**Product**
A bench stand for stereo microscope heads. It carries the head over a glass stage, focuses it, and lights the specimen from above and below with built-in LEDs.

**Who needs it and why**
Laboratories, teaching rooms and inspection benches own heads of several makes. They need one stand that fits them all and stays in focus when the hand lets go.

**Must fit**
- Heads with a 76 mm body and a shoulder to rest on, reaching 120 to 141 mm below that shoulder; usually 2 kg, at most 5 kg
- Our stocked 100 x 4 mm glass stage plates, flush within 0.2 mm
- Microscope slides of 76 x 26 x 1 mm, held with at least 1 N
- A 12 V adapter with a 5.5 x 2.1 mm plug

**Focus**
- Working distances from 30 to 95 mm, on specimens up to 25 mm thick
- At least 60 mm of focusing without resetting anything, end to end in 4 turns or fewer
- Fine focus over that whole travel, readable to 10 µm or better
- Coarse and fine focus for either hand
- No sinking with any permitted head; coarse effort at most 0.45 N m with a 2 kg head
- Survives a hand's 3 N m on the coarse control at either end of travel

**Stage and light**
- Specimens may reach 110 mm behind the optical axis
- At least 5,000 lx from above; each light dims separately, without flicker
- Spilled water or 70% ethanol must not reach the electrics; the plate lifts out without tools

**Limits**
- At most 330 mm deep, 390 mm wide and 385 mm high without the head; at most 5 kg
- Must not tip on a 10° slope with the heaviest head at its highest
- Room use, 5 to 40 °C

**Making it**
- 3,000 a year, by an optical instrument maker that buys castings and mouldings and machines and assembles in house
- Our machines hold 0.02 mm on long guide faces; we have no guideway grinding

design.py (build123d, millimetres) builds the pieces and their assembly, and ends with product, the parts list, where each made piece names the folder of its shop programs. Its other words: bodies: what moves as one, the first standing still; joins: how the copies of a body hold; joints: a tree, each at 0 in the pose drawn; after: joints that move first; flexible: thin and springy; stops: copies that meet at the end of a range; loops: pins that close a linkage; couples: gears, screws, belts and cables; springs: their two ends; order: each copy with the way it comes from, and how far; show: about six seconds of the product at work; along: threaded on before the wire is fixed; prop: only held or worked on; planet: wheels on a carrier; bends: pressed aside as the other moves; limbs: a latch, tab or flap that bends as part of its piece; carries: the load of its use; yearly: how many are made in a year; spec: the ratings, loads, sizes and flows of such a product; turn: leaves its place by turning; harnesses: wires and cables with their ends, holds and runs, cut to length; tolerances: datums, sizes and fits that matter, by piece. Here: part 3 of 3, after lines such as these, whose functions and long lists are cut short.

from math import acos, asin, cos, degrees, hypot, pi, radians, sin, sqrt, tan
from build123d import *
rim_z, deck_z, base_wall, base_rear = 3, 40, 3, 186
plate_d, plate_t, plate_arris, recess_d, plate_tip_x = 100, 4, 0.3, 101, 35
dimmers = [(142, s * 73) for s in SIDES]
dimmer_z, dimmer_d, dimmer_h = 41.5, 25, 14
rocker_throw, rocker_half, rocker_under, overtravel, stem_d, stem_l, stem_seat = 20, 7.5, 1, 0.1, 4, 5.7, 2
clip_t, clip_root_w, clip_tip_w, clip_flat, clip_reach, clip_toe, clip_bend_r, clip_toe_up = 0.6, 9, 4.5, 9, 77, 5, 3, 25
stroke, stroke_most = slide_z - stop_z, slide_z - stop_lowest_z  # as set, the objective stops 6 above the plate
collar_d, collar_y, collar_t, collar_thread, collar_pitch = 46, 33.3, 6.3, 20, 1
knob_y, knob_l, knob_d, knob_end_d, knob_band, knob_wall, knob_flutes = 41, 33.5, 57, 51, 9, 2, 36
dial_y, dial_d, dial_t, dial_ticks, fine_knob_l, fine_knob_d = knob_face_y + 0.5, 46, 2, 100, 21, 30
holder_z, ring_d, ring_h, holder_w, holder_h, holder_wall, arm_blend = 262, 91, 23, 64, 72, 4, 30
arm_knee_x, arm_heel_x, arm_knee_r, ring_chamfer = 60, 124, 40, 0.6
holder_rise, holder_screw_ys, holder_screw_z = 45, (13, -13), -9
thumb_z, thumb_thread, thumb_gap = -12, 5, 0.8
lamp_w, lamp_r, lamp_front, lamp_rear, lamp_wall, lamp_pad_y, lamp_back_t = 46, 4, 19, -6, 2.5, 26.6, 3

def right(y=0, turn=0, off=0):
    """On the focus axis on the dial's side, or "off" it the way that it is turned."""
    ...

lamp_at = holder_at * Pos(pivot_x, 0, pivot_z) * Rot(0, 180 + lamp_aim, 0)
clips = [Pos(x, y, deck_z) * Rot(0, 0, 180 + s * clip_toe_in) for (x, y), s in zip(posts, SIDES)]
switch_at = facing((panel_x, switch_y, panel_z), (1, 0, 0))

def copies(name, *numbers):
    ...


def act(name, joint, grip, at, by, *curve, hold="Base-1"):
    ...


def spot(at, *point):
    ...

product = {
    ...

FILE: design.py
    "spec": {
        "size": [292, 344, 348], "grams": 4000, "volts": 12, "watts": 4,
        "mates": [],
        "wetted": ["Stage plate-1", "Diffuser-1"], "meets": ["water", "ethanol"], "range_c": [5, 40],
        "work": [{"drive": "coarse", "by": "hand", "out": "lift", "travel": stroke, "newtons": 50}],
        "loads": [{"joint": name, "newton_metres": 3} for name in ("coarse", "pinion")],  # a hand's full torque on a coarse knob, at a stop
        "acts": [
            act("loosen the thumbscrew", "thumbscrew", "Thumbscrew-1", (-ring_d / 2 - 5, 0, holder_z + thumb_z), [["Thumbscrew-1", "Stereo head-1"], "thread friction"], (0, 150), (20, 8), (1080, 5)),
            act("lift", "head", "Stereo head-1", (0, -40, holder_z + 85), [], (0, 20), (145, 20)),
            act("raise the holder", "holder height", "Holder-1", (arm_knee_x, 0, holder_z - ring_h / 2), [], (0, 24), (holder_rise, 24)),  # if its head is left on, and both screws slack
            act("key press", "switch", "Switch rocker-1", spot(switch_at, -6, 0, 4.8), ["Switch spring-1", ["Switch plunger-1", "Contact blade-1"]],
                (0, 4), (-4, 2.8), (-12, 0), (-19.5, -2.6), (-rocker_throw, 3)),
            act("lift a stage clip", "right leaf", "Stage clip-2", spot(clips[1], clip_reach + 3, 0, 1.8), [], (0, 1.5), (3, 2.4)),
            act("swing a stage clip", "right clip", "Stage clip-2", spot(clips[1], clip_reach / 2, 0, 1.5), [["Stage clip-2", "Stage plate-1"]], (0, 0.9), (5, 0.8), (60, 0.8)),
            act("dim a lamp", "right dimmer", "Dimmer knob-2", (*dimmers[1], dimmer_z + dimmer_h / 2), ["the bought potentiometer's wiper", "grease"], (0, 12), (5, 10), (150, 10)),
            act("tilt the upper lamp", "lamp tilt", "Lamp housing-1", spot(lamp_at, -lamp_w / 2, 0, lamp_front - 2), [*copies("Pivot wave washer", 1, 2), *[[f"Pivot wave washer-{n}", f"Pivot screw-{n}"] for n in (1, 2)]], (0, 5), (-2, 4), (-20, 4)),
            act("focus coarsely", "coarse", "Coarse knob-2", spot(right(knob_y + knob_l / 2), 0, 0, 0), [["Brake washer-1", "Gear carrier-1"], ["Thrust washer-1", "Knob hub-1"]], (-1080, 430), (-1070, 410), (0, 410)),
            act("focus finely", "fine", "Dial knob-1", spot(right(dial_y + fine_knob_l / 2), 0, 0, 0), [["Fine washer-2", "Coarse knob-2"], "grease"], (0, 26), (10, 22), (720, 22)),
            # The collar is turned by a pin in one of its holes, not gripped
            act("set the tension", "tension", "Tension collar-1", spot(right(collar_y + collar_t / 2), 0, collar_d / 2, 0), [["Brake wave washer-1", "Tension collar-1"], "thread friction"], (0, 280), (180, 430)),
            act("tip up the stage plate", "plate.turn", "Stage plate-1", (plate_d / 2 - 4, 0, deck_z), [], (0, 2.5), (5, 2.5)),
        ],
    },
}
